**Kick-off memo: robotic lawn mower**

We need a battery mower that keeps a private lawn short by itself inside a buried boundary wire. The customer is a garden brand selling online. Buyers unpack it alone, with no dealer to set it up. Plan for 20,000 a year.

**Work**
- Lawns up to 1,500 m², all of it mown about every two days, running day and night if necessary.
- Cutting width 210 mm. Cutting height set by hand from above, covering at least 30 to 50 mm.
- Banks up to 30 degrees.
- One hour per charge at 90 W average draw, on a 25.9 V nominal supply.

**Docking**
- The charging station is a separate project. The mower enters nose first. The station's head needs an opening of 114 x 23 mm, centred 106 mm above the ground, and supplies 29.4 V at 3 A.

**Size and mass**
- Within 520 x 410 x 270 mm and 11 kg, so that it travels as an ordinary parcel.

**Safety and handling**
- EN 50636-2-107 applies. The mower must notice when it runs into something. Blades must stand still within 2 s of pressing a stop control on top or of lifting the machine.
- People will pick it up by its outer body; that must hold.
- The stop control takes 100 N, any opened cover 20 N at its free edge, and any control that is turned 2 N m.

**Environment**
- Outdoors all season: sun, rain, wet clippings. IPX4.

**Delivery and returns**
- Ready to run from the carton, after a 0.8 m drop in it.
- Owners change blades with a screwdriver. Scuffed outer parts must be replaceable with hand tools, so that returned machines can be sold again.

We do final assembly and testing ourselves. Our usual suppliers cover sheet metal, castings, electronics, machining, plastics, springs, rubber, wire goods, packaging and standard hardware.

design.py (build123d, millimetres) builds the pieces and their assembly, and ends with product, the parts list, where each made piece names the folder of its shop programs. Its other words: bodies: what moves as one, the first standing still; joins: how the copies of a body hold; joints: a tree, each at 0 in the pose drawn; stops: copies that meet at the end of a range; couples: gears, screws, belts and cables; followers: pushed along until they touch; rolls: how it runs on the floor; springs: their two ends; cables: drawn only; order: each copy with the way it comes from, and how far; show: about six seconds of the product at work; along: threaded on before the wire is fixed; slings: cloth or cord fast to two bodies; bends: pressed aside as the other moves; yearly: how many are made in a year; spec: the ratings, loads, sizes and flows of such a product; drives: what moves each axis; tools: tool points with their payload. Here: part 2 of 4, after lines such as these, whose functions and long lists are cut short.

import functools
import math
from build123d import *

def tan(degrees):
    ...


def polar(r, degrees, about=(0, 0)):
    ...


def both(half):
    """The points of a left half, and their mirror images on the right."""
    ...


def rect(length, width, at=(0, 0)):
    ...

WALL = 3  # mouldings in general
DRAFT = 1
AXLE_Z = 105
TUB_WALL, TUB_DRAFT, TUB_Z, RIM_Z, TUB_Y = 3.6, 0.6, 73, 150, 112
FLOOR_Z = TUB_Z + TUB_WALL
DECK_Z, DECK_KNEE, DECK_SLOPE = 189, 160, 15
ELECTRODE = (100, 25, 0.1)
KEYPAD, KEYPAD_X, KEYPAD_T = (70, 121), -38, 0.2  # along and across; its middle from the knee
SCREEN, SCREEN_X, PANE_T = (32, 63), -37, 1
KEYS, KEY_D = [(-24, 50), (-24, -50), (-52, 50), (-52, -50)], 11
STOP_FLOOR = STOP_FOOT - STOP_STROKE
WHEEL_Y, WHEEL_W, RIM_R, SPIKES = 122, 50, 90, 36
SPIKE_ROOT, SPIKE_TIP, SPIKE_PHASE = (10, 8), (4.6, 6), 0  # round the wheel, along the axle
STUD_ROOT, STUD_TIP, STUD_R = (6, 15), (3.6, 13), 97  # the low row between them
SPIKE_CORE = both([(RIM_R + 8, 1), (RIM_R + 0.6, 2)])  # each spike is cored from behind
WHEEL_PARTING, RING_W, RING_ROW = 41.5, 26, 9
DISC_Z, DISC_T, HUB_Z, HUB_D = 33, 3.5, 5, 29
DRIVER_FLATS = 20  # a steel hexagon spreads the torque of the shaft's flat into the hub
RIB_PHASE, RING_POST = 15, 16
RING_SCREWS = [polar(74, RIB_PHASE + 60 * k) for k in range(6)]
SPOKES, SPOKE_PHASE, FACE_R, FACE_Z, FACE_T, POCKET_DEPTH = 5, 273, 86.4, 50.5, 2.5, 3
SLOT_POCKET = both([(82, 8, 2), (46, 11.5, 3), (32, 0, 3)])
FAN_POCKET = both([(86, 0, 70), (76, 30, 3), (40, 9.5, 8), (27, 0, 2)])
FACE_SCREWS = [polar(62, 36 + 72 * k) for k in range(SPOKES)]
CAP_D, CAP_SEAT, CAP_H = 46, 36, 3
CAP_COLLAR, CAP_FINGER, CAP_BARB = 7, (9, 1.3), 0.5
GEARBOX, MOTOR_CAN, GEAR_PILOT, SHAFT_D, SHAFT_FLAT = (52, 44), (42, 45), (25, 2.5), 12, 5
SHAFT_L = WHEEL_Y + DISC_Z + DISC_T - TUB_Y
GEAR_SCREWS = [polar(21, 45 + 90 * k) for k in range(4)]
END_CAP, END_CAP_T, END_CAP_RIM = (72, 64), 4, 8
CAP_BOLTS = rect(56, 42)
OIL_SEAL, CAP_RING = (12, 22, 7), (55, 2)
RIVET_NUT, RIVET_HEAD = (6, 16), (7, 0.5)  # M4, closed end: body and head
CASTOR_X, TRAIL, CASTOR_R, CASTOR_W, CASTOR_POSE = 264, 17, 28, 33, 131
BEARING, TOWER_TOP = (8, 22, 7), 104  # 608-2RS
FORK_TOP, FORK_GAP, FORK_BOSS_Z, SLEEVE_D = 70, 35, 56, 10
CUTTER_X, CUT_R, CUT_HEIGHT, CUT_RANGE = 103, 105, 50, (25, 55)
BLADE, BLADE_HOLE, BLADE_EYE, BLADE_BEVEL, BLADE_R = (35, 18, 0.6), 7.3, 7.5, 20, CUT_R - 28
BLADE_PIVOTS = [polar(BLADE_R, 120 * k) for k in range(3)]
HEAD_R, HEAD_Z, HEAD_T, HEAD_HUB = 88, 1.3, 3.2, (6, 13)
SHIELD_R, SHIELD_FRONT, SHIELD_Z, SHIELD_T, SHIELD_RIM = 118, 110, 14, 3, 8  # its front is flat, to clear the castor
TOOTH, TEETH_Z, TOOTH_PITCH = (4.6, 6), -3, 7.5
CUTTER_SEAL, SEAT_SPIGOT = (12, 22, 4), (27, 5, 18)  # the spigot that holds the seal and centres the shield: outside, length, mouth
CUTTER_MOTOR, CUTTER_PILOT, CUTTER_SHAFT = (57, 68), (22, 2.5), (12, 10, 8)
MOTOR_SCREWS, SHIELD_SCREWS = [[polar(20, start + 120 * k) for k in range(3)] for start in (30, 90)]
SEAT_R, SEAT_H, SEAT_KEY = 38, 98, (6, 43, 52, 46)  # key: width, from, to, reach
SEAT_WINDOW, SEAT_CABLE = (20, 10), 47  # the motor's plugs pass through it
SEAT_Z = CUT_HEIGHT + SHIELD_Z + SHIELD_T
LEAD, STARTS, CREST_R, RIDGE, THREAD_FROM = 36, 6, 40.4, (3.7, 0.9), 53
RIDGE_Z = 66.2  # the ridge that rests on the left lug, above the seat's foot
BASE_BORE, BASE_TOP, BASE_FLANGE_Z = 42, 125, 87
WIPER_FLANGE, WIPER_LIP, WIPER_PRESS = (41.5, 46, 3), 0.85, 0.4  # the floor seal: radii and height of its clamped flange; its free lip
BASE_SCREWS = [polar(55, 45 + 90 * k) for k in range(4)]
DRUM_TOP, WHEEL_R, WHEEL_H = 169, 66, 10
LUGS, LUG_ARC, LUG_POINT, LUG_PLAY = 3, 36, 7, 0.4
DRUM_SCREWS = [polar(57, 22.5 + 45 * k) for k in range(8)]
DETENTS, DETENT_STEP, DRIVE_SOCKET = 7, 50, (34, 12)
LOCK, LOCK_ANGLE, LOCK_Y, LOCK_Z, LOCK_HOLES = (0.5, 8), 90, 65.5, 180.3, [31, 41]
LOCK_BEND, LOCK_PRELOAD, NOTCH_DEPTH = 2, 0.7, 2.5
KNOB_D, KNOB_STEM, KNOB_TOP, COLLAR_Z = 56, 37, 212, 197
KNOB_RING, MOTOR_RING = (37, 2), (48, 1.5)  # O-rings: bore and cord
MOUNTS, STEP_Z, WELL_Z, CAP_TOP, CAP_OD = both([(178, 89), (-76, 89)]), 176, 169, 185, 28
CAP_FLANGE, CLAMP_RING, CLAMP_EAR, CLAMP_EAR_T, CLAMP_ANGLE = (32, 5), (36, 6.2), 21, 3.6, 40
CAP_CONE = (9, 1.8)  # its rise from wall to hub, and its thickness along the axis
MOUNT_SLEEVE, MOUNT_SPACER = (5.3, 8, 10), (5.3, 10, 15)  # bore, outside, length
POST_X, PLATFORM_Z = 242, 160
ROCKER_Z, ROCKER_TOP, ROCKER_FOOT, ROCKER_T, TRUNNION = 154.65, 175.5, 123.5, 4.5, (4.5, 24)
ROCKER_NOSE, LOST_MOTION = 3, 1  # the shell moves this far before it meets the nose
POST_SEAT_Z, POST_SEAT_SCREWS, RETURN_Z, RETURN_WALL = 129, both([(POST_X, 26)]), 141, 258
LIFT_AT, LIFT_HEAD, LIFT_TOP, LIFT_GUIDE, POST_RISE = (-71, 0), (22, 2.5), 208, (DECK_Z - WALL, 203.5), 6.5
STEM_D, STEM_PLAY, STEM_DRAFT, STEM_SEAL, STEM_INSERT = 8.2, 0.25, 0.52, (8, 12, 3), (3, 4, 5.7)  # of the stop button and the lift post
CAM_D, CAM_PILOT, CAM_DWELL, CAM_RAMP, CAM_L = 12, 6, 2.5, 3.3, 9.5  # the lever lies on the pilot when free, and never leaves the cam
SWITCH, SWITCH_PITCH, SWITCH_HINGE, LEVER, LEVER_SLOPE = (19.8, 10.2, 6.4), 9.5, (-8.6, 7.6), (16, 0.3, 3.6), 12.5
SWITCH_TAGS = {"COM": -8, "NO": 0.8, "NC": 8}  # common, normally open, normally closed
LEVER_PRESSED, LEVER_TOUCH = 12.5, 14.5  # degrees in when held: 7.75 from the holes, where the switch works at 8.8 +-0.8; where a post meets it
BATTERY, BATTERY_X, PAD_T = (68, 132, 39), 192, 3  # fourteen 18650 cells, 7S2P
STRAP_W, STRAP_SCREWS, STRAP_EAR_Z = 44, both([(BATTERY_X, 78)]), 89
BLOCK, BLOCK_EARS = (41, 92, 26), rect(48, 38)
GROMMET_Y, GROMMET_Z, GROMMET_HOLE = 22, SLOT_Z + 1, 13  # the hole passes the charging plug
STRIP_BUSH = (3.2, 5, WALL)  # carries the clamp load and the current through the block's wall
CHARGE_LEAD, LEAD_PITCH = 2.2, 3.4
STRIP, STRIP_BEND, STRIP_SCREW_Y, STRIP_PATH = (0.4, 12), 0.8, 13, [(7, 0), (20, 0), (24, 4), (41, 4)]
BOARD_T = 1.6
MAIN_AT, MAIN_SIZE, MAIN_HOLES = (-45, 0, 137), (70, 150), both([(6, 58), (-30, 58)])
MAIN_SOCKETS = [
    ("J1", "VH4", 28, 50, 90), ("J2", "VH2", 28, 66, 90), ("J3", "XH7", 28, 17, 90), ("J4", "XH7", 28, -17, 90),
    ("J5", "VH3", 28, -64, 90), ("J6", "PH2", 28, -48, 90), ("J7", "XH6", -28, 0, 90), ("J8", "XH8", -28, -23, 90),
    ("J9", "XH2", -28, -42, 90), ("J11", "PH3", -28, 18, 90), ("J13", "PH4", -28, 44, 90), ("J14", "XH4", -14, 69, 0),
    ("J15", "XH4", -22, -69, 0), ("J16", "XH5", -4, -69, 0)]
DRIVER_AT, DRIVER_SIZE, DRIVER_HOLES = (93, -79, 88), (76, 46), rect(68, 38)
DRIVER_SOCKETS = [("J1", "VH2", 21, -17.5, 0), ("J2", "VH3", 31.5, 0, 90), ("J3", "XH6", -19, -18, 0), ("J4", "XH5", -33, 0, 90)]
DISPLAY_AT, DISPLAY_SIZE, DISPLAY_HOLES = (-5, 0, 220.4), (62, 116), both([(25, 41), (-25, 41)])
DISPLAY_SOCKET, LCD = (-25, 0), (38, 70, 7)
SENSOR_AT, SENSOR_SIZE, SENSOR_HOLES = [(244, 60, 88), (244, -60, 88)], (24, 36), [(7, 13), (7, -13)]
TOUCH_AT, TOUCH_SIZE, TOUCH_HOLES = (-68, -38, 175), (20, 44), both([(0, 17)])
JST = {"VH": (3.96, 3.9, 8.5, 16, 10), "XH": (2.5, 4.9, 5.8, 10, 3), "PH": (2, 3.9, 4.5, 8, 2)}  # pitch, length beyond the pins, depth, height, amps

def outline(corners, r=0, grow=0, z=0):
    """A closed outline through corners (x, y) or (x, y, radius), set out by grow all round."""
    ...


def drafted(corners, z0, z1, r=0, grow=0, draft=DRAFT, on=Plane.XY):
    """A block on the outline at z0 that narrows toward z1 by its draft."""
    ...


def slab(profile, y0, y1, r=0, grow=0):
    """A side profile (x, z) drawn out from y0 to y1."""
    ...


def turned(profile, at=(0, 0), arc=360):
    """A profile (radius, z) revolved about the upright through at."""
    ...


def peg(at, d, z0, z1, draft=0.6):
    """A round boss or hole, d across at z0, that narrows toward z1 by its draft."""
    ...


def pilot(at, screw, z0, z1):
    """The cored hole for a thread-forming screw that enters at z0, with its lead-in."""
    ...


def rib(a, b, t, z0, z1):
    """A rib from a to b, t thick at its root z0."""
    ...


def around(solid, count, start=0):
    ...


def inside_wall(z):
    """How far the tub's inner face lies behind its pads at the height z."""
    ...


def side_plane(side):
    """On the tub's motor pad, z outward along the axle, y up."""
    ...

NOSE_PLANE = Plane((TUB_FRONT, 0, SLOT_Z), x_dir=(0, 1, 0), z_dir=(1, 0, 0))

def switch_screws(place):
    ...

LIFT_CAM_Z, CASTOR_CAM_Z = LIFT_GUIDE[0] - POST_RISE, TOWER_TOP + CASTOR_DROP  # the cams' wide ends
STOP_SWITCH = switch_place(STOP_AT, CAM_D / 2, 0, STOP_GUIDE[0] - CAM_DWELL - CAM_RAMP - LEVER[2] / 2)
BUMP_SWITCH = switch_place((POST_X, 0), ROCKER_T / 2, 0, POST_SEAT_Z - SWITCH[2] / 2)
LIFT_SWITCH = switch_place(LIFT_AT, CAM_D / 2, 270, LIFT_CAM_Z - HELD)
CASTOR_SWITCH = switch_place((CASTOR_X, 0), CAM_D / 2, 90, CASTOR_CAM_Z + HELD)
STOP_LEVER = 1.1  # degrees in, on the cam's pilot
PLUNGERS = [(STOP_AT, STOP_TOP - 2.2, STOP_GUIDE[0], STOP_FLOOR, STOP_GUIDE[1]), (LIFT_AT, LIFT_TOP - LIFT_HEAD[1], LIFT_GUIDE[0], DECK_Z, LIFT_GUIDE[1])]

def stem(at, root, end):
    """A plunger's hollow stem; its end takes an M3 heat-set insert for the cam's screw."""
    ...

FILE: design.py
def make_switch_cam():
    """Screwed to the end of a stem, which it also holds in; z = 0 is its wide end."""
    r, small = CAM_D / 2, CAM_PILOT / 2
    with BuildPart() as cam:
        add(turned([(1.5, 0), (r, 0), (r, -CAM_DWELL), (small, -CAM_DWELL - CAM_RAMP), (small - 0.04, -CAM_L), (1.5, -CAM_L)]))
    return cam.part


def make_keypad_overlay():
    """One unbroken film over screen and keys."""
    with BuildPart() as overlay:
        with BuildSketch():
            with Locations((KEYPAD_X, 0)):
                RectangleRounded(*KEYPAD, 9)
        extrude(amount=KEYPAD_T)
    return overlay.part


def make_display_cover():
    with BuildPart() as pane:
        with BuildSketch():
            RectangleRounded(SCREEN[0] + 5.6, SCREEN[1] + 5.6, 3.8)
        extrude(amount=PANE_T)
    return pane.part


def make_key():
    """A silicone pad that lies free in its hole, between the film and its switch; z = 0 is the keypad's face."""
    r, top, under = KEY_D / 2, -KEYPAD_T, -WALL - 0.2
    with BuildPart() as key:
        add(turned([(0, top), (r, top), (r + 0.05, under), (r + 2, under), (r + 2, under - 0.9), (r - 1.2, under - 0.9), (r - 1.3, top - 1.4), (2, top - 1.4), (1.8, -6.3), (0, -6.3)]))
    return key.part


# ---------------------------------------------------------------- drive wheels: z outward from the inner face

def spike_row(parting, way, start, root=SPIKE_ROOT, tip=SPIKE_TIP, reach=AXLE_Z):
    """One row of spikes, flat on the parting plane and tapering away from it."""
    def section(r, size):
        wide, high = size
        narrow = wide / 2 - high * tan(2)
        return Wire.make_polygon([(r, -wide / 2, parting), (r, wide / 2, parting), (r - 0.15, narrow, parting + way * high), (r - 0.15, -narrow, parting + way * high)])

    end = math.sqrt(reach ** 2 - (tip[0] / 2) ** 2)
    return around(Solid.make_loft([section(RIM_R - 1, root), section(end, tip)], ruled=True), SPIKES, start)


def spike_cores(floor, start, grow=0):
    return around(drafted(SPIKE_CORE, floor + grow, floor - 7, grow=grow, draft=-1), SPIKES, start)


def flatted(d, flat, z0, z1):
    """A round with one flat, that far from the axis."""
    return peg((0, 0), d, z0, z1, 0).split(Plane.YZ.offset(flat), Keep.BOTTOM)


def hexagon(flats, about=(0, 0)):
    return [polar(flats / math.sqrt(3), 60 * k, about) for k in range(6)]


def make_wheel():
    inner, top = RIM_R - WALL, DISC_Z + DISC_T
    with BuildPart() as wheel:
        add(turned([(0, DISC_Z), (inner - 0.5, DISC_Z), (inner - 0.3, RING_W), (RIM_R - 0.3, RING_W),
                    (RIM_R, WHEEL_PARTING), (RIM_R - 0.15, WHEEL_W), (inner, WHEEL_W), (inner - 0.25, top), (0, top)]))
        add(spike_row(WHEEL_PARTING, 1, SPIKE_PHASE) + spike_row(WHEEL_PARTING, -1, SPIKE_PHASE + 180 / SPIKES, STUD_ROOT, STUD_TIP, STUD_R))
        add(spike_cores(WHEEL_PARTING + 4.2, SPIKE_PHASE), mode=Mode.SUBTRACT)
        add(peg((0, 0), HUB_D, DISC_Z + 1, HUB_Z))
        add([r for end, start in ((73, 0), (54, 30)) for r in around(rib((HUB_D / 2 - 1.5, 0), (end, 0), 2.8, DISC_Z + 1, RING_POST + 1), 6, RIB_PHASE + start)])
        add(around(rib((76, 0), (inner + 1, 0), 2.8, DISC_Z + 1, RING_W + 0.5), 12, RIB_PHASE))
        add([peg(at, 7.8, DISC_Z + 1, RING_POST) for at in RING_SCREWS])
        add([pilot(at, 3.5, RING_POST, DISC_Z) for at in RING_SCREWS], mode=Mode.SUBTRACT)
        add([drafted(hexagon(DRIVER_FLATS + 0.1), DISC_Z - 7, end, draft=draft) for end, draft in ((DISC_Z, 0), (HUB_Z - 1, -0.55))], mode=Mode.SUBTRACT)
        add(drafted(hexagon(DRIVER_FLATS + 2), HUB_Z - 0.1, HUB_Z + 1, draft=45), mode=Mode.SUBTRACT)
        add([peg((0, 0), SHAFT_D + 0.2, DISC_Z - 1, top + 1, 0)] + [peg(at, 3.2, DISC_Z - 0.01, top + 1, 0) for at in face_screws()], mode=Mode.SUBTRACT)
    return wheel.part


def make_wheel_driver():
    """Lies between the shoulder of the shaft's flat and the floor of the hub."""
    with BuildPart() as driver:
        with BuildSketch(Plane.XY.offset(HUB_Z)):
            RegularPolygon(DRIVER_FLATS / 2, 6, major_radius=False)
            fillet(vertices(), 1)
        extrude(amount=DISC_Z - HUB_Z)
        add(driver_bore(), mode=Mode.SUBTRACT)
    return driver.part


def driver_bore(beyond=0):
    return flatted(SHAFT_D + 0.1, SHAFT_FLAT + 0.05, HUB_Z - beyond, DISC_Z + beyond)


def face_screws():
    return [tuple(Vector(p).rotate(Axis.Z, SPOKE_PHASE))[:2] for p in FACE_SCREWS]


def make_wheel_ring():
    """The inner disc with the second row of spikes."""
    inner = RIM_R - WALL
    with BuildPart() as ring:
        add(turned([(19, 0), (RIM_R - 0.8, 0), (RIM_R - 0.15, 0.7), (RIM_R, RING_ROW), (RIM_R - 0.3, RING_W), (inner + 0.4, RING_W), (inner, RING_W - 0.5), (inner - 0.3, DISC_T), (19.1, DISC_T)]))
        add(spike_row(RING_ROW, -1, SPIKE_PHASE))
        add(spike_cores(RING_ROW - WALL, SPIKE_PHASE), mode=Mode.SUBTRACT)
        add([peg(at, 13.4, 1, RING_POST, 1) for at in RING_SCREWS])
        add([peg(at, 8.4, -1, RING_POST - WALL, 1) for at in RING_SCREWS], mode=Mode.SUBTRACT)
        add([peg(at, 3.8, 1, RING_POST + 1, 0) for at in RING_SCREWS], mode=Mode.SUBTRACT)
    return ring.part


def wheel_face(depth):
    """The cover's body: five split spokes between ten shallow pockets."""
    top = FACE_Z - depth
    disc = turned([(0, DISC_Z + DISC_T - depth), (FACE_R - depth, DISC_Z + DISC_T - depth), (FACE_R - 0.2 - depth, top - 0.8), (FACE_R - 1 - depth, top), (0, top)])
    pockets = []
    for corners, start in ((SLOT_POCKET, 0), (FAN_POCKET, 180 / SPOKES)):
        pockets += around(drafted(corners, top + 0.5, top - POCKET_DEPTH, grow=0.3 + depth / 2, draft=35), SPOKES, SPOKE_PHASE + start)
    return disc.cut(*pockets)


def make_wheel_cover():
    foot = DISC_Z + DISC_T
    with BuildPart() as cover:
        add(wheel_face(0))
        add(wheel_face(FACE_T), mode=Mode.SUBTRACT)
        add([peg(at, 6.4, FACE_Z - POCKET_DEPTH - 1, foot) for at in face_screws()])
        add([pilot(at, 2.9, foot, FACE_Z - POCKET_DEPTH - FACE_T) for at in face_screws()], mode=Mode.SUBTRACT)
        add(peg((0, 0), CAP_SEAT + 4, FACE_Z - 1, FACE_Z - CAP_COLLAR))
        add(peg((0, 0), CAP_SEAT, FACE_Z + 1, FACE_Z - CAP_COLLAR - 1, 0), mode=Mode.SUBTRACT)
        add(around(drafted(rect(4, 16, (FACE_R + 0.9, 0)), FACE_Z + 1, FACE_Z - 1.6, 1, draft=3), 3, SPOKE_PHASE), mode=Mode.SUBTRACT)  # pry notches
    return cover.part


def make_hub_cap():
    """z = 0 lies on the wheel cover. Two arcs centre it, and two fingers catch under the cover's collar; their ramps let go to a blade under the rim."""
    (wide, t), r, under, barb = CAP_FINGER, CAP_SEAT / 2 - 0.1, -CAP_COLLAR, CAP_SEAT / 2 + CAP_BARB
    finger = turned([(r - t - 0.1, 1), (r, 1), (r, under + 0.1), (barb, under - CAP_BARB), (barb, under - 1), (r - 0.6, under - 3), (r - t + 0.1, under - 3)])
    arcs = turned([(r - t - 0.1, 1), (r, 1), (r, -2), (r - 0.5, -2.8), (r - t, -2.8)])
    with BuildPart() as cap:
        add(turned([(0, CAP_H), (CAP_D / 2 - 3, CAP_H), (CAP_D / 2 - 0.1, 0.7), (CAP_D / 2, 0), (r - t, 0), (r - t - 0.2, 0.6), (0, 0.6)]))
        add(finger & slab(rect(wide, 40), -CAP_D, CAP_D))
        add(arcs - slab(rect(wide + 4, 40), -CAP_D, CAP_D))
    return cap.part


def rivet_recesses(places):
    return [peg(at, RIVET_HEAD[0] + 0.4, -0.01, RIVET_HEAD[1], 0) for at in places]


def make_end_cap():
    """Carries the gearbox and the oil seal; z = 0 lies on the tub's pad."""
    bore, spigot, seat = OIL_SEAL[1] / 2, GEAR_PILOT[0] / 2, GEAR_PILOT[1] + OIL_SEAL[2]
    with BuildPart() as cap:
        add(drafted(rect(*END_CAP), 0, END_CAP_RIM, 5))
        add(drafted(rect(*END_CAP), END_CAP_RIM + 1, END_CAP_T, 5, -2.4), mode=Mode.SUBTRACT)
        add(peg((0, 0), 2 * bore + 7, 1, seat + 2.5))
        add(around(rib((bore + 2, 0), (END_CAP[1] / 2 - 1.5, 0), 2.2, 1, END_CAP_RIM - 0.5), 2, 90) + around(rib((bore + 2, 0), (END_CAP[0] / 2 - 1.5, 0), 2.2, 1, END_CAP_RIM - 0.5), 2))
        add(turned([(0, 0), (spigot + 0.5, 0), (spigot + 0.15, 0.4), (spigot, GEAR_PILOT[1]), (bore + 0.5, GEAR_PILOT[1]), (bore, GEAR_PILOT[1] + 0.5), (bore, seat), (SHAFT_D / 2 + 1, seat), (SHAFT_D / 2 + 1, seat + 3), (0, seat + 3)]), mode=Mode.SUBTRACT)
        groove = CAP_RING[0] / 2
        add(turned([(groove - 0.1, -1), (groove + 2.8, -1), (groove + 2.7, 1.5), (groove, 1.5)]), mode=Mode.SUBTRACT)
        with Locations(*GEAR_SCREWS, *CAP_BOLTS):
            Cylinder(2.25, 2 * END_CAP_T + 0.02, mode=Mode.SUBTRACT)
        add(rivet_recesses(CAP_BOLTS), mode=Mode.SUBTRACT)
    return cap.part


def make_gearmotor():
    """z = 0 is the gearbox's face; the cable leaves by the tail."""
    g, m, end = GEARBOX[0] / 2, MOTOR_CAN[0] / 2, -GEARBOX[1] - MOTOR_CAN[1]
    with BuildPart() as case:
        add(turned([(SHAFT_D / 2 + 0.03, GEAR_PILOT[1]), (GEAR_PILOT[0] / 2 - 0.5, GEAR_PILOT[1]), (GEAR_PILOT[0] / 2 - 0.03, GEAR_PILOT[1] - 0.5), (GEAR_PILOT[0] / 2 - 0.03, 0), (g - 0.5, 0), (g, -0.5), (g, -GEARBOX[1]),
                    (m, -GEARBOX[1]), (m, -GEARBOX[1] - 4), (m - 0.5, -GEARBOX[1] - 4), (m - 0.5, end + 6), (m, end + 6), (m, end + 1), (m - 1, end), (10, end), (9, end - 2), (0, end - 2),
                    (0, -24), (10.03, -24), (10.03, -18), (SHAFT_D / 2 + 0.03, -18)]))
        add([peg(at, 4, 1, -9, 0) for at in GEAR_SCREWS], mode=Mode.SUBTRACT)
    return case.part


def make_gearmotor_shaft():
    with BuildPart() as shaft:
        add(turned([(0, -23.95), (10, -23.95), (10, -18.05), (SHAFT_D / 2, -18.05), (SHAFT_D / 2, SHAFT_L - 0.8), (SHAFT_D / 2 - 0.8, SHAFT_L), (2.5, SHAFT_L), (2.5, SHAFT_L - 14), (0, SHAFT_L - 14)]))
        with Locations((SHAFT_FLAT, 0, WHEEL_Y + HUB_Z - TUB_Y)):
            Box(4, SHAFT_D, SHAFT_L, align=(Align.MIN, Align.CENTER, Align.MIN), mode=Mode.SUBTRACT)
    return shaft.part


# ---------------------------------------------------------------- castor: about its swivel axis

def fork_body(depth):
    half = FORK_GAP / 2 + WALL
    return drafted(rect(56, 2 * half, (-16, 0)), CASTOR_R, FORK_TOP - 6 - depth, 6, -depth, 0.6).fuse(
        drafted(rect(56, 2 * half, (-16, 0)), CASTOR_R, CASTOR_R - 12 - depth, 6, -depth, -0.6 if depth else 0.6))


def under_fork():
    edge = [(-70, 80), (-32, FORK_TOP - 5), (-TRAIL - 11, CASTOR_R - 9, 9), (-TRAIL + 7, CASTOR_R - 9, 9), (13, 50), (30, 50), (30, 0), (-70, 0)]
    return slab(edge, -40, 40)


def fork_as_moulded():
    with BuildPart() as fork:
        add(fork_body(0))
        add(fork_body(WALL), mode=Mode.SUBTRACT)
        add(under_fork(), mode=Mode.SUBTRACT)
        add([peg((0, 0), 15, FORK_TOP - 8, FORK_TOP), peg((0, 0), 15, FORK_TOP - 8, FORK_BOSS_Z)])
        add([rib(polar(6, a), polar(15, a), 2.2, FORK_TOP - 7, FORK_TOP - 2) for a in (90, 180, 270)])
        add(turned([(0, FORK_BOSS_Z - 1), (3.6, FORK_BOSS_Z - 1), (3.8, FORK_TOP - 0.7), (4.5, FORK_TOP), (0, FORK_TOP)]), mode=Mode.SUBTRACT)
    return fork.part


def make_castor_fork():
    with BuildPart() as fork:
        add(fork_as_moulded())
        add(peg((0, 0), BEARING[0], FORK_BOSS_Z - 1, FORK_TOP, 0), mode=Mode.SUBTRACT)
        with Locations(Location((-TRAIL, 0, CASTOR_R), (90, 0, 0))):
            Cylinder(3.1, 60, mode=Mode.SUBTRACT)
    return fork.part


def make_castor_wheel():
    half, bore = CASTOR_W / 2, SLEEVE_D / 2 + 0.26
    with BuildPart() as wheel:
        with BuildSketch(Plane.XZ):
            with BuildLine():
                ThreePointArc((CASTOR_R - 2.5, -half), (CASTOR_R, 0), (CASTOR_R - 2.5, half))
                side = [(CASTOR_R - 2.5, half), (CASTOR_R - 4, half), (CASTOR_R - 4.3, 1.5), (bore + 3.2, 1.5), (bore + 2.9, half + 0.5), (bore + 0.5, half + 0.5), (bore, half)]
                Polyline(*side, (bore - half * tan(0.55), 0), *[(r, -z) for r, z in side[::-1]])
            make_face()
        revolve()
        add([r for way in (1, -1) for r in around(rib((bore + 2, 0), (CASTOR_R - 3.4, 0), 2, 0, way * (half - 3)), 6)])
    return wheel.part


STEM_R, STEM_TAP = BEARING[0] / 2 - 0.02, 9  # it slides in the bearings


def stem_profile():
    r = BEARING[0] / 2
    return [(0, FORK_BOSS_Z), (r - 0.5, FORK_BOSS_Z), (r + 0.04, FORK_BOSS_Z + 0.6), (r + 0.04, FORK_TOP), (5.7, FORK_TOP), (5.7, TUB_Z), (STEM_R, TUB_Z), (STEM_R, CASTOR_CAM_Z - 0.5), (r - 0.5, CASTOR_CAM_Z), (0, CASTOR_CAM_Z)]


def make_castor_stem():
    with BuildPart() as stem:
        add(turned(stem_profile()))
        tapped, drilled = CASTOR_CAM_Z - STEM_TAP, CASTOR_CAM_Z - STEM_TAP - 2
        add(turned([(0, CASTOR_CAM_Z), (1.5, CASTOR_CAM_Z), (1.5, tapped), (1.25, tapped), (1.25, drilled), (0, drilled - 0.75)]), mode=Mode.SUBTRACT)  # M3, for the cam
    return stem.part


# ---------------------------------------------------------------- cutter: z = 0 is the blades' underside

def make_blade():
    """About its pivot, both long edges ground."""
    length, width, t = BLADE
    with BuildPart() as blade:
        with BuildSketch(Plane.YZ.offset(-BLADE_EYE)):
            Polygon((-width / 2, 0), (width / 2, 0), (width / 2 - t / tan(BLADE_BEVEL), t), (-width / 2 + t / tan(BLADE_BEVEL), t), align=None)
        extrude(amount=length)
        Cylinder(BLADE_HOLE / 2, 4 * t, mode=Mode.SUBTRACT)
    return blade.part


BLADE_SCREW = [(0, -2.6), (4.2, -2.6), (5.5, -1.4), (5.5, 0), (3.5, 0), (3.5, HEAD_Z), (2.24, HEAD_Z), (2.24, HEAD_Z + 1.2), (2.5, HEAD_Z + 1.2), (2.5, 11), (0, 11)]


CROSS = [tuple(Vector(p).rotate(Axis.Z, 90 * k))[:2] for k in range(4) for p in ((2.6, -0.6), (2.6, 0.6), (0.6, 0.6))]  # the driver's recess


def make_blade_screw():
    """M5, with a shoulder on which the blade swings free."""
    with BuildPart() as screw:
        add(turned(BLADE_SCREW))
        with BuildSketch(Plane.XY.offset(BLADE_SCREW[0][1])):
            Polygon(*CROSS, align=None)
        extrude(amount=2, mode=Mode.SUBTRACT)
    return screw.part


def make_blade_head():
    top, (dish, hub) = HEAD_Z + HEAD_T, HEAD_HUB
    with BuildPart() as head:
        add(turned([(0, dish), (13, dish), (19, HEAD_Z), (HEAD_R, HEAD_Z), (HEAD_R - 0.1, top + 2.5), (HEAD_R - 2.4, top + 2.5), (HEAD_R - 2.5, top), (20.2, top),
                    (14.2, dish + HEAD_T), (8.4, dish + HEAD_T), (8.2, hub), (0, hub)]))
        add(around(rib((15, 0), (BLADE_R - 5.5, 0), 2.2, top - 0.01, top + 3), 3) + around(rib((15, 0), (HEAD_R - 1.5, 0), 2.2, top - 0.01, top + 2.4), 3, 60))
        add([peg(at, 13.6, top - 1, top + 6) for at in BLADE_PIVOTS])  # still hold a nut that has dropped against the guard
        nut = drafted(hexagon(8.24, (BLADE_R, 0)), top + 7, top, draft=0.6)
        add(around(nut, 3) + [peg(at, 5.2, 0, top + 1, 0) for at in BLADE_PIVOTS], mode=Mode.SUBTRACT)
        add(flatted(CUTTER_SHAFT[1] + 0.1, CUTTER_SHAFT[2] / 2 + 0.1, 0, hub + 1), mode=Mode.SUBTRACT)
    return head.part

def shield_body(depth):
    top, r = SHIELD_Z + SHIELD_T - depth, SHIELD_R - depth
    dish = turned([(0, SHIELD_RIM - depth), (r, SHIELD_RIM - depth), (r - 0.15, top - 2 + depth / 3), (r - 2 + depth / 3, top), (0, top)])
    return dish.split(Plane((SHIELD_FRONT - depth, 0, SHIELD_RIM), z_dir=(1, 0, tan(DRAFT))), Keep.BOTTOM)


def make_blade_shield():
    """A dish over the blades, with a comb round its sides and back; each tooth runs up to the dish as a rib."""
    top, (deep, wide) = SHIELD_Z + SHIELD_T, TOOTH
    with BuildPart() as shield:
        add(shield_body(0))
        add(shield_body(SHIELD_T), mode=Mode.SUBTRACT)
        tooth = drafted(rect(deep, wide, (SHIELD_R - 0.2 - deep / 2, 0)), SHIELD_Z + 0.5, TEETH_Z)
        add([tooth.rotate(Axis.Z, 180 + k * TOOTH_PITCH) for k in range(-16, 17)])
        holes = (([(0, 0)], SEAT_SPIGOT[0] + 0.2), (MOTOR_SCREWS, 9), (SHIELD_SCREWS, 4.5))
        add([peg(at, d, 0, top + 1, 0) for points, d in holes for at in points], mode=Mode.SUBTRACT)
    return shield.part


def make_cutter_motor():
    """z = 0 is its face; the shaft points down."""
    r, h, bore, spigot = CUTTER_MOTOR[0] / 2, CUTTER_MOTOR[1], CUTTER_SHAFT[0] / 2 + 0.03, CUTTER_PILOT[0] / 2 - 0.03
    with BuildPart() as case:
        add(turned([(bore, -CUTTER_PILOT[1]), (spigot - 0.5, -CUTTER_PILOT[1]), (spigot, -CUTTER_PILOT[1] + 0.5), (spigot, 0), (r - 0.5, 0), (r, 0.5), (r, 9), (r - 0.5, 9),
                    (r - 0.5, h - 15), (r, h - 15), (r, h - 1), (r - 1, h), (0, h), (0, h - 6), (bore, h - 6), (bore, h - 16), (14.3, h - 16), (14.3, 11), (bore, 11)]))
        add([peg(at, 4, -0.01, 9, 0) for at in MOTOR_SCREWS + SHIELD_SCREWS], mode=Mode.SUBTRACT)
    return case.part


def make_cutter_rotor():
    """Rotor and shaft, with a flat for the head and an M8 end; z = 0 is the motor's face."""
    face, h = SHIELD_Z + SHIELD_T + WALL, CUTTER_MOTOR[1]
    big, seat, end = [d / 2 for d in CUTTER_SHAFT]
    low, high = HEAD_HUB[0] - face + 0.1, HEAD_HUB[1] - face
    with BuildPart() as rotor:
        add(turned([(0, -face - 6), (end - 0.6, -face - 6), (end, -face - 5.4), (end, low), (seat, low), (seat, high), (big, high), (big, 11.05), (14, 11.05), (14, h - 16.05), (big, h - 16.05), (big, h - 7), (0, h - 7)]))
        with Locations((end + 0.05, 0, high)):
            Box(3, 12, 12, align=(Align.MIN, Align.CENTER, Align.MAX), mode=Mode.SUBTRACT)
    return rotor.part


# ---------------------------------------------------------------- height unit: about the cutter's axis

def thread_section(profile, angle, z_at_90):
    return Wire.make_polygon([(*polar(r, angle), z_at_90 + z + (angle - 90) * LEAD / 360) for r, z in profile])


def helical(profile, start, end, z_at_90):
    """A radial profile (radius, z) carried along the thread between two angles."""
    steps = round((end - start) / 12)
    return Solid.make_loft([thread_section(profile, start + (end - start) * k / steps, z_at_90) for k in range(steps + 1)])


def flank_at(r):
    """Half the ridge's thickness at radius r."""
    return (RIDGE[0] + (RIDGE[1] - RIDGE[0]) * (r - SEAT_R) / (CREST_R - SEAT_R)) / 2


SEAL_Z = WALL - CUTTER_PILOT[1] - CUTTER_SEAL[2]  # the shaft seal's shoulder, from the seat's foot


def make_motor_seat():
    """The thread runs out toward the parting of the two side cores, where the keys stand."""
    (width, low, high, reach), (spigot, length, mouth), bore = SEAT_KEY, SEAT_SPIGOT, CUTTER_SEAL[1] / 2
    ridge = [(SEAT_R - 1, -flank_at(SEAT_R - 1)), (CREST_R, -flank_at(CREST_R)), (CREST_R, flank_at(CREST_R)), (SEAT_R - 1, flank_at(SEAT_R - 1))]
    side_core = drafted(rect(2 * SEAT_R - 1, SEAT_H - THREAD_FROM - 1, (0, (SEAT_H + THREAD_FROM) / 2)), 0, -45, on=Plane.XZ)
    ridges = []
    for half, start in ((0, RIDGE_Z), (180, RIDGE_Z + LEAD / 2 % (LEAD / STARTS))):
        for k in range(-3, 7):
            piece = helical(ridge, 6, 174, start + k * LEAD / STARTS) & side_core
            ridges += [s.rotate(Axis.Z, half) for s in (piece.solids() if piece else []) if s.volume > 60]
    with BuildPart() as seat:
        add(turned([(mouth / 2, -length), (spigot / 2 - 0.6, -length), (spigot / 2 - 0.05, 0.6 - length), (spigot / 2, 0), (SEAT_R - 1, 0), (SEAT_R, 1.5), (SEAT_R, THREAD_FROM), (SEAT_R - 0.15, THREAD_FROM + 0.4),
                    (SEAT_R - 0.1, SEAT_H), (bore + 0.5, SEAT_H), (bore + 0.5, WALL), (bore + 0.12, WALL - 0.4), (bore + 0.12, WALL - CUTTER_PILOT[1] + 0.2), (bore, WALL - CUTTER_PILOT[1]),
                    (bore, SEAL_Z), (mouth / 2, SEAL_Z)]))
        add(seat_room(), mode=Mode.SUBTRACT)
        add(ridges)
        with Locations(*[(s * (reach + SEAT_R - 1) / 2, 0, (low + high) / 2) for s in (1, -1)]):
            Box(reach - SEAT_R + 1, width - 2, high - low)
        add([peg(at, 4.5, -1, WALL + 1, 0) for at in MOTOR_SCREWS + SHIELD_SCREWS], mode=Mode.SUBTRACT)
        add(seat_cable_hole(), mode=Mode.SUBTRACT)
        groove, floor = MOTOR_RING[0] / 2, WALL - 0.8 * MOTOR_RING[1]
        add(turned([(groove - 0.3, WALL + 1), (groove + 1.9, WALL + 1), (groove + 1.8, floor), (groove - 0.2, floor)]), mode=Mode.SUBTRACT)
    return seat.part


def seat_room():
    return turned([(0, WALL), (SEAT_R - 3.5, WALL), (SEAT_R - 2.5, SEAT_H), (0, SEAT_H)])


def seat_cable_hole():
    return drafted(rect(*SEAT_WINDOW, (0, SEAT_CABLE)), SEAT_R - 6, SEAT_R + 1, 2, draft=-1, on=Plane.XZ)


BASE_FOOT = FLOOR_Z + WIPER_FLANGE[2] * 0.85


def base_slots():
    """Two keyways, and the cable's slot, which runs out through the flange."""
    slots = ((0, 7, SEAT_KEY[0] - 0.8), (180, 7, SEAT_KEY[0] - 0.8), (270, 12, 12))
    return [drafted(rect(deep, wide, (BASE_BORE - 1.7 + deep / 2, 0)), BASE_TOP + 1, BASE_FOOT + WALL + 1.5, draft=0.55).rotate(Axis.Z, turn) for turn, deep, wide in slots]


def make_motor_base():
    foot, outer = BASE_FOOT, BASE_BORE + WALL
    with BuildPart() as base:
        add(turned([(SEAT_R + 0.3, foot), (outer, foot), (outer + 0.4, BASE_FLANGE_Z), (outer + 5, BASE_FLANGE_Z), (outer + 4.9, BASE_FLANGE_Z + WALL), (outer + 0.5, BASE_FLANGE_Z + WALL), (outer + 0.1, BASE_TOP),
                    (BASE_BORE + 0.5, BASE_TOP), (BASE_BORE, foot + WALL), (SEAT_R + 0.9, foot + WALL), (SEAT_R + 0.3, foot + WALL - 0.6)]))
        add(around(drafted(rect(16, 14, (54, 0)), BASE_FLANGE_Z, BASE_FLANGE_Z + WALL, 4), 4, 45))
        add([rib(polar(outer - 0.5, a), polar(outer + 4.5, a), 2.4, BASE_FLANGE_Z + 1, BASE_TOP - 4) for a in (10, 90, 170, 190, 255, 285, 350)])
        add([peg(at, 3.8, BASE_FLANGE_Z - 1, BASE_FLANGE_Z + 4, 0) for at in BASE_SCREWS], mode=Mode.SUBTRACT)
        add(base_slots(), mode=Mode.SUBTRACT)
    return base.part


LUG_Z = SEAT_Z + RIDGE_Z - LEAD / STARTS / 2  # the middle of the thread's groove


def lugs(profile, point):
    """Each lug: profile along the thread, running out to point at both ends."""
    ends = [[thread_section(p, 90 + s * a, LUG_Z) for p, a in ((profile, LUG_ARC / 2), (point, LUG_ARC / 2 + LUG_POINT))] for s in (1, -1)]
    return around(helical(profile, 90 - LUG_ARC / 2, 90 + LUG_ARC / 2, LUG_Z).fuse(*[Solid.make_loft(wires, ruled=True) for wires in ends]), LUGS)


def make_height_drum():
    """The nut: three lugs at its foot lift and lower the seat by both flanks of its thread."""
    outer, radii = BASE_BORE + WALL, (SEAT_R + 0.4, CREST_R, BASE_BORE + 1)
    half = [(r, LEAD / STARTS / 2 - flank_at(min(r, CREST_R))) for r in radii]
    lug = [(r, z - 0.06) for r, z in half] + [(r, LUG_PLAY - z) for r, z in half[::-1]]
    with BuildPart() as drum:
        add(turned([(BASE_BORE, BASE_TOP), (outer, BASE_TOP), (outer + 0.5, DRUM_TOP - WALL), (WHEEL_R - 3, DRUM_TOP - WALL), (WHEEL_R - 3.05, DRUM_TOP), (BASE_BORE + 1.3, DRUM_TOP), (BASE_BORE + 0.5, DRUM_TOP - 0.8)]))
        add(lugs(lug, [(r, z / 4) for r, z in lug]))
        add([peg(at, 3.2, DRUM_TOP - 4, DRUM_TOP + 1, 0) for at in DRUM_SCREWS], mode=Mode.SUBTRACT)
    return drum.part


def knob_angle():
    """Where the knob's finger points at the drawn cutting height."""
    return 150 - (CUT_HEIGHT - CUT_RANGE[0]) * 360 / LEAD


def make_height_wheel():
    """The ribbed top of the drum, with the knob's socket and a notch for each 5 mm of cut."""
    top, floor = DRUM_TOP + WHEEL_H, DRUM_TOP + WALL + 1
    with BuildPart() as wheel:
        add(turned([(0, DRUM_TOP + 4), (33, DRUM_TOP + 4), (33.1, top), (35.6, top), (35.7, DRUM_TOP + 4), (35.8, DRUM_TOP + 1.5), (0, DRUM_TOP + 1.5)]))
        add(turned([(48, DRUM_TOP), (WHEEL_R, DRUM_TOP), (WHEEL_R - 0.15, top), (WHEEL_R - 4, top), (WHEEL_R - 4.15, floor - 1), (50.5, floor - 1), (50.4, top), (48.1, top)]))
        add(around(rib((34, 0), (53, 0), 2.6, DRUM_TOP + 1.5, top - 0.5), 8, 22.5))
        add([peg(at, 6.8, DRUM_TOP + 1, top + 1) for at in DRUM_SCREWS])
        add([pilot(at, 2.9, DRUM_TOP, top) for at in DRUM_SCREWS], mode=Mode.SUBTRACT)
        socket = [drafted(rect(*DRIVE_SOCKET), floor - 1, top + 2, 1, 2.7).cut(drafted(rect(*DRIVE_SOCKET), top + 3, floor, 1, 0.3))]
        socket += [rib((x, s * 7.5), (x, s * 32), 2.2, floor - 1, top - 1) for x in (12, -12) for s in (1, -1)]
        add([s.rotate(Axis.Z, knob_angle()) for s in socket])
        add([peg((0, 0), 7.6, floor - 1, end) for end in (top + 3, DRUM_TOP)])
        add(pilot((0, 0), 3.5, top + 3, DRUM_TOP + 1.8), mode=Mode.SUBTRACT)
        notch = Solid.extrude(Plane.YZ.offset(WHEEL_R - 4.5) * Face(outline([(0, top - NOTCH_DEPTH), (NOTCH_DEPTH + 2, top + 2), (-NOTCH_DEPTH - 2, top + 2)])), (6, 0, 0))
        steps = round((CUT_HEIGHT - CUT_RANGE[0]) * 360 / LEAD / DETENT_STEP)
        add([notch.rotate(Axis.Z, LOCK_ANGLE + (k - steps) * DETENT_STEP) for k in range(DETENTS)], mode=Mode.SUBTRACT)
    return wheel.part


def make_height_knob():
    """A dished knob whose grip bar runs on down into the wheel's socket."""
    r, stem, rim, floor = KNOB_D / 2, KNOB_STEM / 2, COLLAR_Z + 0.6, DRUM_TOP + WHEEL_H + 3
    bar, foot = rect(*DRIVE_SOCKET), DRUM_TOP + WALL + 1.5
    with BuildPart() as knob:
        add(turned([(0, floor), (stem - 0.8, floor), (stem - 0.1, floor + 0.7), (stem + 0.1, rim), (r - 2.4, rim), (r - 2.2, DECK_Z + 0.5), (r, DECK_Z + 0.5), (r - 0.2, rim + 1.5), (r - 1.2, rim + 2.5),
                    (stem - 1.5, rim + 2.5), (stem - 2.4, rim + 1.5), (stem - 2.6, floor + 2.5), (0, floor + 2.5)]))
        add([drafted(bar, floor + 1, KNOB_TOP, 2), drafted(bar, floor + 1, foot, 2, 0.1)])
        add(drafted(rect(DRIVE_SOCKET[0] - 4, DRIVE_SOCKET[1] - 3.6), foot - 1, floor, 1), mode=Mode.SUBTRACT)
        add([drafted(rect(8.4, 7.4, (s * 10.3, 0)), floor - 1, KNOB_TOP - 2.5, 1) for s in (1, -1)], mode=Mode.SUBTRACT)
        add([peg((0, 0), 7.8, KNOB_TOP + 1, floor + WALL), peg((0, 0), 3.8, floor + 4, floor - 1, 0)], mode=Mode.SUBTRACT)
        add(rib((stem + 4.3, 0), (r - 1, 0), 2.5, rim + 1, DECK_Z + 0.5))  # stop finger
        add(drafted([(r - 1.6, 0), (r - 7, 2.5), (r - 7, -2.5)], rim + 2, rim + 3.2, 0.4))  # pointer
    return knob.part


def bent_strip(path, t, width, r):
    """A strip whose underside follows path (x, z), bent to the inside radius r."""
    back = []
    for k, p in enumerate(path):
        runs = [(Vector(b) - Vector(a)).normalized() for a, b in zip(path[max(k - 1, 0):k + 1], path[max(k - 1, 0) + 1:k + 2])]
        up = Vector(-sum(v.Y for v in runs), sum(v.X for v in runs)).normalized()
        bend = runs[0].cross(runs[-1]).Z
        q = Vector(p) + up * (t / up.cross(runs[0]).length)
        back.append(((*p, bend and r + t * (bend > 0)), (q.X, q.Y, bend and r + t * (bend < 0))))
    return slab([a for a, _ in back] + [b for _, b in back[::-1]], -width / 2, width / 2)


LOCK_DROP = LOCK_Z - (DRUM_TOP + WHEEL_H - NOTCH_DEPTH) + LOCK_PRELOAD
LOCK_PATH = [(-LOCK_DROP, 0), (0, -LOCK_DROP), (LOCK_DROP, 0), (LOCK_HOLES[1] + 5, 0)]


def make_spring_lock():
    """A leaf whose vee drops into the height wheel's notches."""
    with BuildPart() as leaf:
        add(bent_strip(LOCK_PATH, *LOCK, LOCK_BEND))
        with Locations(*[(x, 0) for x in LOCK_HOLES]):
            Cylinder(1.2, 3, mode=Mode.SUBTRACT)
    return leaf.part


def flat_ring(bore, outside, t):
    with BuildPart() as ring:
        with BuildSketch():
            Circle(outside / 2)
            Circle(bore / 2, mode=Mode.SUBTRACT)
        extrude(amount=t)
    return ring.part


def make_rubber_ring():
    """A wiper, 50 Shore A: only its flange is clamped, and its thin lip trails on the seat with about 2 N."""
    (inner, outer, t), edge = WIPER_FLANGE, SEAT_R - WIPER_PRESS
    lip = [(inner - 0.3, 1.25), (edge, -2.15), (edge + WIPER_LIP * 0.67, -2.15 - WIPER_LIP * 0.74), (inner - 0.3, 0)]
    with BuildPart() as ring:
        add(turned([(outer, 0), (outer - 0.05, t), (inner, t), *lip]))
    return ring.part


# ---------------------------------------------------------------- shell mounts and sensing posts

def make_rubber_cap():
    """50 Shore A; z = 0 is the cover's step. Its hub seals on the mount's sleeve, and its thin cone, which rises to the hub, centres the shell and stretches to hold it down."""
    r, low, top, (flange, t) = CAP_OD / 2, WELL_Z - STEP_Z + 0.5, CAP_TOP - STEP_Z, CAP_FLANGE
    bore, grip, foot = r - 2.2, MOUNT_SLEEVE[1] / 2 - 0.1, top - MOUNT_SLEEVE[2]
    root, crown, thick = -CAP_CONE[0] / 2, CAP_CONE[0] / 2, CAP_CONE[1]
    outside = [(bore, low), (r - 0.6, low), (r - 0.1, low + 0.6), (r, 0), (flange / 2, 0), (flange / 2, t), (r, t), (r - 0.1, top), (bore, top)]
    hub = [(grip + 1.7, crown + thick), (grip + 1.5, top), (grip, top), (grip, foot), (grip + 1.6, foot), (grip + 1.7, crown)]
    with BuildPart() as cap:
        add(turned([*outside, (bore - 0.1, root + thick), *hub, (bore - 0.1, root)]))
    return cap.part


def make_clamp_ring():
    """Squeezes a rubber cap's flange by a tenth."""
    (outside, height), (flange, t) = CLAMP_RING, CAP_FLANGE
    with BuildPart() as ring:
        with BuildSketch():
            SlotCenterToCenter(2 * CLAMP_EAR, 7.6)
        extrude(amount=CLAMP_EAR_T, taper=DRAFT)
        add(peg((0, 0), outside, 0, height, DRAFT))
        add([peg((0, 0), flange + 0.3, 0, 0.9 * t), peg((0, 0), CAP_OD + 0.4, 0, height + 1, 0)], mode=Mode.SUBTRACT)
        with GridLocations(2 * CLAMP_EAR, 0, 2, 1):
            Cylinder(1.6, 4 * height, mode=Mode.SUBTRACT)
    return ring.part


def make_rocking_post():
    """About its trunnions: the shell's vee pushes the nose, and the foot holds the bump switch shut."""
    r, top = ROCKER_T / 2, ROCKER_TOP - ROCKER_Z
    with BuildPart() as post:
        add(peg((0, 0), ROCKER_T, ROCKER_FOOT - ROCKER_Z, top, 0))
        with Locations((0, 0, top), (ROCKER_NOSE, 0, top)):
            Sphere(r + 0.02)
        with Locations(Location((ROCKER_NOSE / 2, 0, top), (0, 90, 0))):
            Cylinder(r - 0.1, ROCKER_NOSE)
        Cylinder(TRUNNION[0] / 2 - 0.1, TRUNNION[1], rotation=(90, 0, 0))
        with Locations(Location((2.5, 0, RETURN_Z - ROCKER_Z), (0, 90, 0))):
            Cylinder(1.7, 5)  # holds the return spring
    return post.part


def make_lift_post():
    """The shell's tail holds its wide head down, wherever the shell has floated to."""
    (at, root, _, _, _), r = PLUNGERS[1], LIFT_HEAD[0] / 2
    with BuildPart() as post:
        add(turned([(0, root), (r, root), (r - 0.05, LIFT_TOP - 0.8), (r - 0.8, LIFT_TOP), (0, LIFT_TOP)], at))
        add(stem(at, root, LIFT_CAM_Z))
    return post.part


def make_post_boot():
    """40 Shore A; its fold rolls as the post rocks."""
    neck = ROCKER_T / 2 - 0.13
    over = [(9.8, 0), (9.8, 3), (8.6, 3.8), (7.6, 7.8), (6.6, 8.6), (5.6, 7.8), (4.1, 4.2), (neck + 1.2, 4.2), (neck + 1.1, 6), (neck, 6)]
    under = [(neck, 3.4), (4.4, 3.4), (6.2, 7.5), (6.6, 7.8), (7, 7.5), (8, 3.5), (8.1, 0)]
    with BuildPart() as boot:
        add(turned(over + under))
    return boot.part


def make_post_seat():
    top, roof = POST_SEAT_Z + WALL, PLATFORM_Z - WALL
    with BuildPart() as seat:
        add(drafted(both([(POST_X + 20, 10), (POST_X + 8, 22), (POST_X + 8, 34), (POST_X - 8, 34), (POST_X - 15, 17)]), POST_SEAT_Z, top, 2))
        for at in POST_SEAT_SCREWS:
            add(peg(at, 13, top - 1, roof - 11, 1))
            add([peg(at, 8.2, POST_SEAT_Z - 1, roof - 11 - WALL, 1), peg(at, 3.8, top, roof, 0)], mode=Mode.SUBTRACT)
        for y in (-9.6, 9.6):
            add(rib((POST_X - 6, y), (POST_X + 6, y), 3.5, top - 1, roof))
        add(slab(rect(TRUNNION[0], 10, (POST_X, ROCKER_Z + 5 - TRUNNION[0] / 2)), -13, 13, TRUNNION[0] / 2 - 0.01), mode=Mode.SUBTRACT)
        add(drafted(rect(15, ROCKER_T + 0.6, (POST_X - ROCKER_T / 2 + 7.4, 0)), top + 1, POST_SEAT_Z - 1, 1), mode=Mode.SUBTRACT)  # the rocking post rests on this slot's rear end
        add(rib((RETURN_WALL + 1.3, -5.4), (RETURN_WALL + 1.3, 5.4), 2.8, top - 1, RETURN_Z + 4))
        add([rib((RETURN_WALL - 3, s * 3.9), (RETURN_WALL + 1, s * 3.9), 2.4, top - 1, RETURN_Z + 3) for s in (1, -1)])
        add(rib((RETURN_WALL - 3, 0), (RETURN_WALL + 1, 0), 6, top - 1, RETURN_Z - 2.55))
        screws = switch_screws(BUMP_SWITCH)
        add([peg(at, 5.2, top - 1, top + 4.5) for at in screws])
        add([pilot(at, 2.2, POST_SEAT_Z, top + 5) for at in screws], mode=Mode.SUBTRACT)
    return seat.part


def coil(outer, wire, length):
    return flat_ring(outer - 2 * wire, outer, length)


STOP_SPRING = (19, 1, PLUNGERS[0][1] - STOP_FLOOR)  # outside, wire, fitted length
WEIGHT_SPRING = (19, 0.8, PLUNGERS[1][1] - DECK_Z)
RETURN_SPRING = (5, 0.5, RETURN_WALL - POST_X - ROCKER_T / 2)


def make_stop_spring():
    return coil(*STOP_SPRING)


def make_weight_spring():
    return coil(*WEIGHT_SPRING)


def make_return_spring():
    return coil(*RETURN_SPRING)


def make_microswitch():
    """Subminiature, 20 x 10: it lies on z = 0, about the middle of its holes, with three solder tags."""
    length, height, t = SWITCH
    with BuildPart() as case:
        with Locations((0, height / 2 - 2.9, t / 2)):
            Box(length, height, t)
        chamfer(case.edges().filter_by(Axis.Z), 0.4)
        with Locations(*[(x, -6.1, t / 2) for x in SWITCH_TAGS.values()]):
            Box(0.5, 6.4, 3.2)
        with Locations(*[(s * SWITCH_PITCH / 2, 0, t / 2) for s in (1, -1)]):
            Cylinder(1.175, t, mode=Mode.SUBTRACT)
        with Locations((*SWITCH_HINGE, t / 2)):
            Cylinder(0.65, LEVER[2] + 0.2, mode=Mode.SUBTRACT)
    return case.part


def make_switch_lever():
    """About its rolled end."""
    with BuildPart() as lever:
        Cylinder(0.6, LEVER[2])
        Box(*LEVER, align=(Align.MIN, Align.CENTER, Align.CENTER))
    return lever.part


def lever_place(switch, pressed):
    return switch * Location((*SWITCH_HINGE, SWITCH[2] / 2), LEVER_SLOPE - pressed)


# ---------------------------------------------------------------- battery, contacts and boards

PACK_TOP = FLOOR_Z + BATTERY[2]
STRAP_ROOF = PACK_TOP + PAD_T * 0.7


def make_battery():
    with BuildPart() as pack:
        Box(*BATTERY, align=(Align.CENTER, Align.CENTER, Align.MIN))
        fillet(pack.edges(), 4)
    return pack.part


def make_battery_pad():
    with BuildPart() as pad:
        with BuildSketch():
            RectangleRounded(STRAP_W - 10, BATTERY[1] - 16, 4)
        extrude(amount=PAD_T)
    return pad.part


def strap_body(depth):
    return drafted(rect(STRAP_W + 4 * depth, BATTERY[1] + 8 - 2 * depth, (BATTERY_X, 0)), STRAP_EAR_Z - depth, STRAP_ROOF + WALL - depth, 2)


def make_battery_cover():
    with BuildPart() as cover:
        add(strap_body(0))
        add(drafted(rect(20, 2 * STRAP_SCREWS[0][1] + 13, (BATTERY_X, 0)), STRAP_EAR_Z, STRAP_EAR_Z + WALL, 6))
        add(strap_body(WALL), mode=Mode.SUBTRACT)
        add([rib((BATTERY_X + x, -BATTERY[1] / 2 - 1), (BATTERY_X + x, BATTERY[1] / 2 + 1), 2.2, STRAP_ROOF + 1, STRAP_ROOF + WALL + 2) for x in (-16, 0, 16)])
        add([peg(at, 3.8, STRAP_EAR_Z - 1, STRAP_EAR_Z + 4, 0) for at in STRAP_SCREWS], mode=Mode.SUBTRACT)
    return cover.part


def block_body(depth):
    return drafted(rect(BLOCK[1], BLOCK[2]), -depth, BLOCK[0] - depth, 4, -depth + depth * tan(DRAFT))


def make_contact_block():
    """z forward from the tub's nose; ribs keep the station's head from shorting or crushing the strips."""
    with BuildPart() as block:
        add(block_body(0))
        add([drafted(rect(14, BLOCK[2] + 23, (x, 0)), 0, END_CAP_T, 5) for x, y in BLOCK_EARS if y > 0])
        add(block_body(WALL), mode=Mode.SUBTRACT)
        add([peg(at, 4.5, 0, END_CAP_T + 1, 0) for at in BLOCK_EARS] + rivet_recesses(BLOCK_EARS), mode=Mode.SUBTRACT)
        add([rib((x, -10), (x, 10), 2.4, BLOCK[0] - 1, BLOCK[0] + h) for x, h in ((0, 7), (5.2, 3), (-5.2, 3), (43, 3), (-43, 3))])
        add([rib((s * 16, y), (s * 42.5, y), 2.2, BLOCK[0] - 1, BLOCK[0] + 3) for s in (1, -1) for y in (7.6, -7.6)])
        add([rib((s * 26, 0), (s * 40, 0), 2.2, BLOCK[0] - 1, BLOCK[0] + 3) for s in (1, -1)])  # a strip gives 1, then lies on this
        add([peg((s * STRIP_SCREW_Y, 0), STRIP_BUSH[1], BLOCK[0] + 1, BLOCK[0] - 4, 0) for s in (1, -1)], mode=Mode.SUBTRACT)
    return block.part


def make_charging_strip():
    with BuildPart() as strip:
        add(bent_strip(STRIP_PATH, *STRIP, STRIP_BEND))
        with Locations((STRIP_SCREW_Y, 0)):
            Cylinder(1.6, 3, mode=Mode.SUBTRACT)
    return strip.part


def bare_board(size, holes, plugs=(), corner=2):
    with BuildPart() as board:
        with BuildSketch():
            RectangleRounded(*size, corner)
            with Locations(*holes):
                Circle(1.6, mode=Mode.SUBTRACT)
            for _, kind, x, y, turn in plugs:
                if kind[0] == "V":  # the power headers' pins
                    with Locations(Location((x, y, 0), turn)), GridLocations(JST["VH"][0], 0, int(kind[2]), 1):
                        Circle(0.85, mode=Mode.SUBTRACT)
        extrude(amount=BOARD_T)
    return board.part


def make_main_board():
    return bare_board(MAIN_SIZE, MAIN_HOLES, MAIN_SOCKETS)


def make_cutter_driver():
    return bare_board(DRIVER_SIZE, DRIVER_HOLES, DRIVER_SOCKETS)


def make_display_board():
    return bare_board(DISPLAY_SIZE, DISPLAY_HOLES)


def make_boundary_board():
    return bare_board(SENSOR_SIZE, SENSOR_HOLES)


def make_touch_board():
    return bare_board(TOUCH_SIZE, TOUCH_HOLES)


# ---------------------------------------------------------------- standard parts

def make_connector(kind):
    """A keyed JST plug latched in its header, along x."""
    pitch, beyond, depth, height, _ = JST[kind[:2]]
    length = (int(kind[2]) - 1) * pitch + beyond
    with BuildPart() as plug:
        Box(length, depth, height * 0.7, align=(Align.CENTER, Align.CENTER, Align.MIN))
        Box(length - 1.6, depth - 1.6, height, align=(Align.CENTER, Align.CENTER, Align.MIN))
        with Locations((0, depth / 2 - 0.6, height * 0.8)):
            Box(length / 3, 1.2, height * 0.3)
    return plug.part


def make_screw(d, length, head, height, pointed=False):
    """A pan head with a cross recess; z = 0 bears on the work."""
    tip = [(d / 10, -length), (d / 2, -length + 0.8 * d)] if pointed else [(0.39 * d, -length), (d / 2, -length + 0.12 * d)]
    with BuildPart() as screw:
        add(turned([(0, -length), *tip, (d / 2, 0), (head / 2, 0), (head / 2, height * 0.5), (head * 0.32, height), (0, height)]))
        with Locations((0, 0, height)):
            Box(head * 0.5, d / 5, height, mode=Mode.SUBTRACT)
            Box(d / 5, head * 0.5, height, mode=Mode.SUBTRACT)
    return screw.part


def make_nut(d, flats, height, collar=0):
    with BuildPart() as nut:
        with BuildSketch():
            RegularPolygon(flats / 2, 6, major_radius=False)
        extrude(amount=height)
        if collar:
            add(peg((0, 0), flats * 0.94, height, height + collar, 10))
        Cylinder(d / 2, 4 * (height + collar), mode=Mode.SUBTRACT)
    return nut.part


def make_bearing_ring(outer):
    bore, outside, width = BEARING
    if not outer:
        return flat_ring(bore, 12.1, width)
    with BuildPart() as ring:
        add(turned([(6.1, 0.4), (9.6, 0.4), (9.6, 0), (outside / 2, 0), (outside / 2, width), (9.6, width), (9.6, width - 0.4), (6.1, width - 0.4)]))
    return ring.part


def make_oil_seal(bore, outside, width):
    with BuildPart() as seal:
        add(turned([(outside / 2, 0), (outside / 2, width), (bore / 2 + 0.4, width), (bore / 2, 1.5), (bore / 2 + 1.5, 0.6), (bore / 2 + 1.8, width - 1.4), (outside / 2 - 1.3, width - 1.4), (outside / 2 - 1.3, 0)]))
    return seal.part


def make_o_ring(bore, cord):
    with BuildPart() as ring:
        Torus((bore + cord) / 2, cord / 2)
    return ring.part


def make_rod(d, length):
    with BuildPart() as rod:
        Cylinder(d / 2, length, align=(Align.CENTER, Align.CENTER, Align.MIN))
        chamfer(rod.edges().filter_by(GeomType.CIRCLE), 0.3)
    return rod.part


def make_lip_ring():
    bore, outside, t = STEM_SEAL
    with BuildPart() as ring:
        add(turned([(bore / 2 + 0.5, 0), (outside / 2, 0), (outside / 2, t), (bore / 2 + 0.8, t), (bore / 2 + 0.8, t - 0.5), (bore / 2 + 0.05, t), (bore / 2 + 0.05, t - 0.6)]))
    return ring.part


def make_rivet_nut():
    """M4, closed, about the underside of its head; drawn before its neck is folded behind the wall"""
    (body, length), (head, t) = RIVET_NUT, RIVET_HEAD
    with BuildPart() as nut:
        add(turned([(0, -length), (body / 2 - 0.5, -length), (body / 2, 0.5 - length), (body / 2, 0), (head / 2, 0), (head / 2, t), (2.3, t), (2.3, -6), (2, -6), (2, 1.5 - length), (0, 1.5 - length)]))
    return nut.part


def make_electrode():
    with BuildPart() as foil:
        Box(*ELECTRODE, align=(Align.CENTER, Align.CENTER, Align.MIN))
    return foil.part


def make_ring_terminal():
    with BuildPart() as tag:
        add(flat_ring(3.2, 6, 0.6))
        with Locations((5, 0, 0.3)):
            Box(5, 3, 0.6)
        with Locations(Location((8.5, 0, 1.5), (0, 90, 0))):
            Cylinder(1.5, 4)
    return tag.part


def make_grommet():
    r, wall = GROMMET_HOLE / 2, inside_wall(GROMMET_Z)
    with BuildPart() as grommet:
        add(turned([(0, -wall - 2), (r - 0.4, -wall - 2), (r + 1.4, -wall - 0.2), (r + 0.7, -wall), (r + 0.7, 0), (r + 1.8, 0), (r + 1.2, 1.6), (0, 1.6)]))
        with GridLocations(LEAD_PITCH, 0, 2, 1):
            Cylinder(CHARGE_LEAD / 2, 14, mode=Mode.SUBTRACT)
    return grommet.part


def make_insert(d, outside, length):
    with BuildPart() as insert:
        add(turned([(d / 2, 0), (outside / 2, 0), (outside / 2, -length), (d / 2, -length)]))
    return insert.part


def make_cable_clip():
    """A nylon clip for the flat cable, about its screw."""
    with BuildPart() as clip:
        add(slab([(-4, 0), (4.5, 0), (4.5, -3.6), (15, -3.6), (15, 1.2), (-4, 1.2)], -4, 4))
        add(slab(rect(8, 2.4, (9.7, -1.2)), -5, 5), mode=Mode.SUBTRACT)
        Cylinder(1.6, 4, mode=Mode.SUBTRACT)
    return clip.part


def make_panel_part(socket):
    """The M12 power button or USB socket; z = 0 is the panel's outer face, and its body lies above."""
    with BuildPart() as part:
        add(turned([(0, -3), (4.5, -3), (5, -2), (7, -2), (7.5, 0), (6, 0), (6, 14), (5, 14), (5, 19), (0, 19)]))
        if socket:
            with Locations((0, 0, -3)):
                Box(8.4, 2.6, 12, mode=Mode.SUBTRACT)
    return part.part


def make_tact_switch(height):
    with BuildPart() as switch:
        Box(6, 6, 3.5, align=(Align.CENTER, Align.CENTER, Align.MIN))
        Cylinder(1.75, height, align=(Align.CENTER, Align.CENTER, Align.MIN))
    return switch.part


def make_lcd():
    with BuildPart() as lcd:
        Box(*LCD, align=(Align.CENTER, Align.CENTER, Align.MIN))
        with Locations((0, 0, LCD[2])):
            Box(LCD[0] - 4, LCD[1] - 4, 0.6, mode=Mode.SUBTRACT)
    return lcd.part


# ---------------------------------------------------------------- places

def at(x, y, z, turn=0):
    return Location((x, y, z), turn)


FLIP = Location((0, 0, 0), (180, 0, 0))  # a screw that goes in from below, a board that hangs face down
HOME = Location()
SIDES = (1, -1)
PADS = [side_plane(s).location for s in SIDES]
HUBS = [pad * at(0, 0, WHEEL_Y - TUB_Y) for pad in PADS]
CASTOR = at(CASTOR_X, 0, 0, CASTOR_POSE)
AXLE = CASTOR * Location((-TRAIL, 0, CASTOR_R), (90, 0, 0))
FORK_Y = FORK_GAP / 2 + WALL
CUTTER = at(CUTTER_X, 0, CUT_HEIGHT)
UNIT = at(CUTTER_X, 0, 0)
MOTOR_Z = SEAT_Z + WALL
NOSE = NOSE_PLANE.location
HEAD_TOP = HEAD_Z + HEAD_T
STRIPS = [NOSE * at(0, 0, BLOCK[0], turn) for turn in (0, 180)]

SWITCHES = {"stop": (STOP_SWITCH, STOP_LEVER), "bump": (BUMP_SWITCH, LEVER_PRESSED), "lift": (LIFT_SWITCH, LEVER_PRESSED), "castor": (CASTOR_SWITCH, LEVER_PRESSED)}
